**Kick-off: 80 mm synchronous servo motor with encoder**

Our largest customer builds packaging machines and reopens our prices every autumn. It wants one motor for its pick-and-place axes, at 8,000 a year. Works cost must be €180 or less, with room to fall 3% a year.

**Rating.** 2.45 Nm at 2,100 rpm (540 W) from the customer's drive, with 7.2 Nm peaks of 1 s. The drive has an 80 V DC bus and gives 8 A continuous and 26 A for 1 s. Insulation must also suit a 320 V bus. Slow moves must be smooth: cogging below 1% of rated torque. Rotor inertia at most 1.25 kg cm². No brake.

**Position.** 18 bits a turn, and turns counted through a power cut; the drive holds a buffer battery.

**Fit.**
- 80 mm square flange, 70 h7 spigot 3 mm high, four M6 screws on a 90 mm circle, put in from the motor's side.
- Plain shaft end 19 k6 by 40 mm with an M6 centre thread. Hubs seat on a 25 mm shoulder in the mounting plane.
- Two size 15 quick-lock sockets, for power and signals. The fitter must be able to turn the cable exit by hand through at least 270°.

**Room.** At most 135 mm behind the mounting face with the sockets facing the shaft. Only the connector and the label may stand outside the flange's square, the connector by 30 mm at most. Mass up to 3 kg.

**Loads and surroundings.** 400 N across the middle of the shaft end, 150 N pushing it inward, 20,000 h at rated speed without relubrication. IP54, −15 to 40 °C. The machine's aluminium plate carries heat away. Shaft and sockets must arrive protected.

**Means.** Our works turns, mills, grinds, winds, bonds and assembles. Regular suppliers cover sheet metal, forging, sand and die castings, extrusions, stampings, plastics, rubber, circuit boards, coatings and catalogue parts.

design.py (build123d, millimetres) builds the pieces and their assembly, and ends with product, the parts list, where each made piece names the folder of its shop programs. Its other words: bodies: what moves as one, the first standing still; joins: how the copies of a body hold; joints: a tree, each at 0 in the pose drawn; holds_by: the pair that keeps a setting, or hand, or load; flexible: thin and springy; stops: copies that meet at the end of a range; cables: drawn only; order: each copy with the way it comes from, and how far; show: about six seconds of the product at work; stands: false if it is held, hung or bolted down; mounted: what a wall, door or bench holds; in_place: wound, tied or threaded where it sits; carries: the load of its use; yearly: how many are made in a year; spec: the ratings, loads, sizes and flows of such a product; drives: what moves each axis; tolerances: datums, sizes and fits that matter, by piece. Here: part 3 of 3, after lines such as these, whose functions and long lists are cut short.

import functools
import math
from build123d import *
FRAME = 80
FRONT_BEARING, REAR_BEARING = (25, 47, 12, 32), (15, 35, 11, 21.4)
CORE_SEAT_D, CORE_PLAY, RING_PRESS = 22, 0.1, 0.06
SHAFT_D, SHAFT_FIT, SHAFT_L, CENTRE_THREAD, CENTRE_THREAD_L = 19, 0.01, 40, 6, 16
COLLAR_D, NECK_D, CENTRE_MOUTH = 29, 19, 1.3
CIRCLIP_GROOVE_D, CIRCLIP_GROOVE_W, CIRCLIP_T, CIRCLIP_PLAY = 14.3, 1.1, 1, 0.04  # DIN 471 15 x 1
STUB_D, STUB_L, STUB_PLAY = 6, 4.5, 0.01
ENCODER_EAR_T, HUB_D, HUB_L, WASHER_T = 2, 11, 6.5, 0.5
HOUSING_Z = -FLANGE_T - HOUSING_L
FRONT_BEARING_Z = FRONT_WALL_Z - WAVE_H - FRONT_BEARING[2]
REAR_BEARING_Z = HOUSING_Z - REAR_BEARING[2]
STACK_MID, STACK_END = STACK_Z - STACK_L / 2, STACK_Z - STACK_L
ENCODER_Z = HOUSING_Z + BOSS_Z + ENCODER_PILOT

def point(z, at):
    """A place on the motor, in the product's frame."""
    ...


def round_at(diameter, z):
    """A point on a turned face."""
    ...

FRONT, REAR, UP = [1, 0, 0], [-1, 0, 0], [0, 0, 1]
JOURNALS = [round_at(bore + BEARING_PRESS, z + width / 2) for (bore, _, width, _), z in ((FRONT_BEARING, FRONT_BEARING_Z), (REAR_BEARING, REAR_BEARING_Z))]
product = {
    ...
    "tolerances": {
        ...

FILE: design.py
        # The bearing journals are k5 and the shaft end is k6; all five seats are ground between the same centres
        "Shaft": {"general": "ISO 2768-mK", "datums": JOURNALS,
                  "features": [{"at": round_at(SHAFT_D + SHAFT_FIT, SHAFT_L / 2), "size": [-0.008, 0.005], "position": 0.02, "ra": 0.8},
                               *[{"at": journal, "size": [-0.008, 0], "ra": 0.4} for journal in JOURNALS],
                               {"at": [0, (CORE_SEAT_D + RING_PRESS) / 2, STACK_MID], "size": "h6", "position": 0.02, "ra": 0.8},
                               {"at": round_at(STUB_D - STUB_PLAY, ENCODER_Z - STUB_L / 2), "size": "h6", "position": 0.01, "ra": 0.8},
                               *[{"at": round_at(diameter - 1, z), "place": 0.05}
                                 for diameter, z in ((FRONT_BEARING[0] - 1, 0), (COLLAR_D, FRONT_BEARING_Z), (NECK_D, HOUSING_Z), (HUB_D, ENCODER_Z))],
                               {"at": round_at((CIRCLIP_GROOVE_D + REAR_BEARING[0]) / 2, REAR_BEARING_Z - CIRCLIP_T - CIRCLIP_PLAY), "place": 0.05}]},
    },
    "stands": False,
    "mounted": ["Front shield-1"],
    "carries": [{"on": ["Shaft-1"], "newtons": 400}],
    "spec": {"grams": 2450, "size": [None, FRAME, None], "volts": 80, "watts": 540, "ip": 54, "rpm": 2100, "celsius": [-15, 40], "mates": [["Front shield-1", "PCD 90"]],
             "loads": [{"joint": "shaft", "newton_metres": 7.2}, {"on": "Shaft-1", "newtons": 150, "way": REAR, "at": point(SHAFT_L, (0, 0))}]},
}
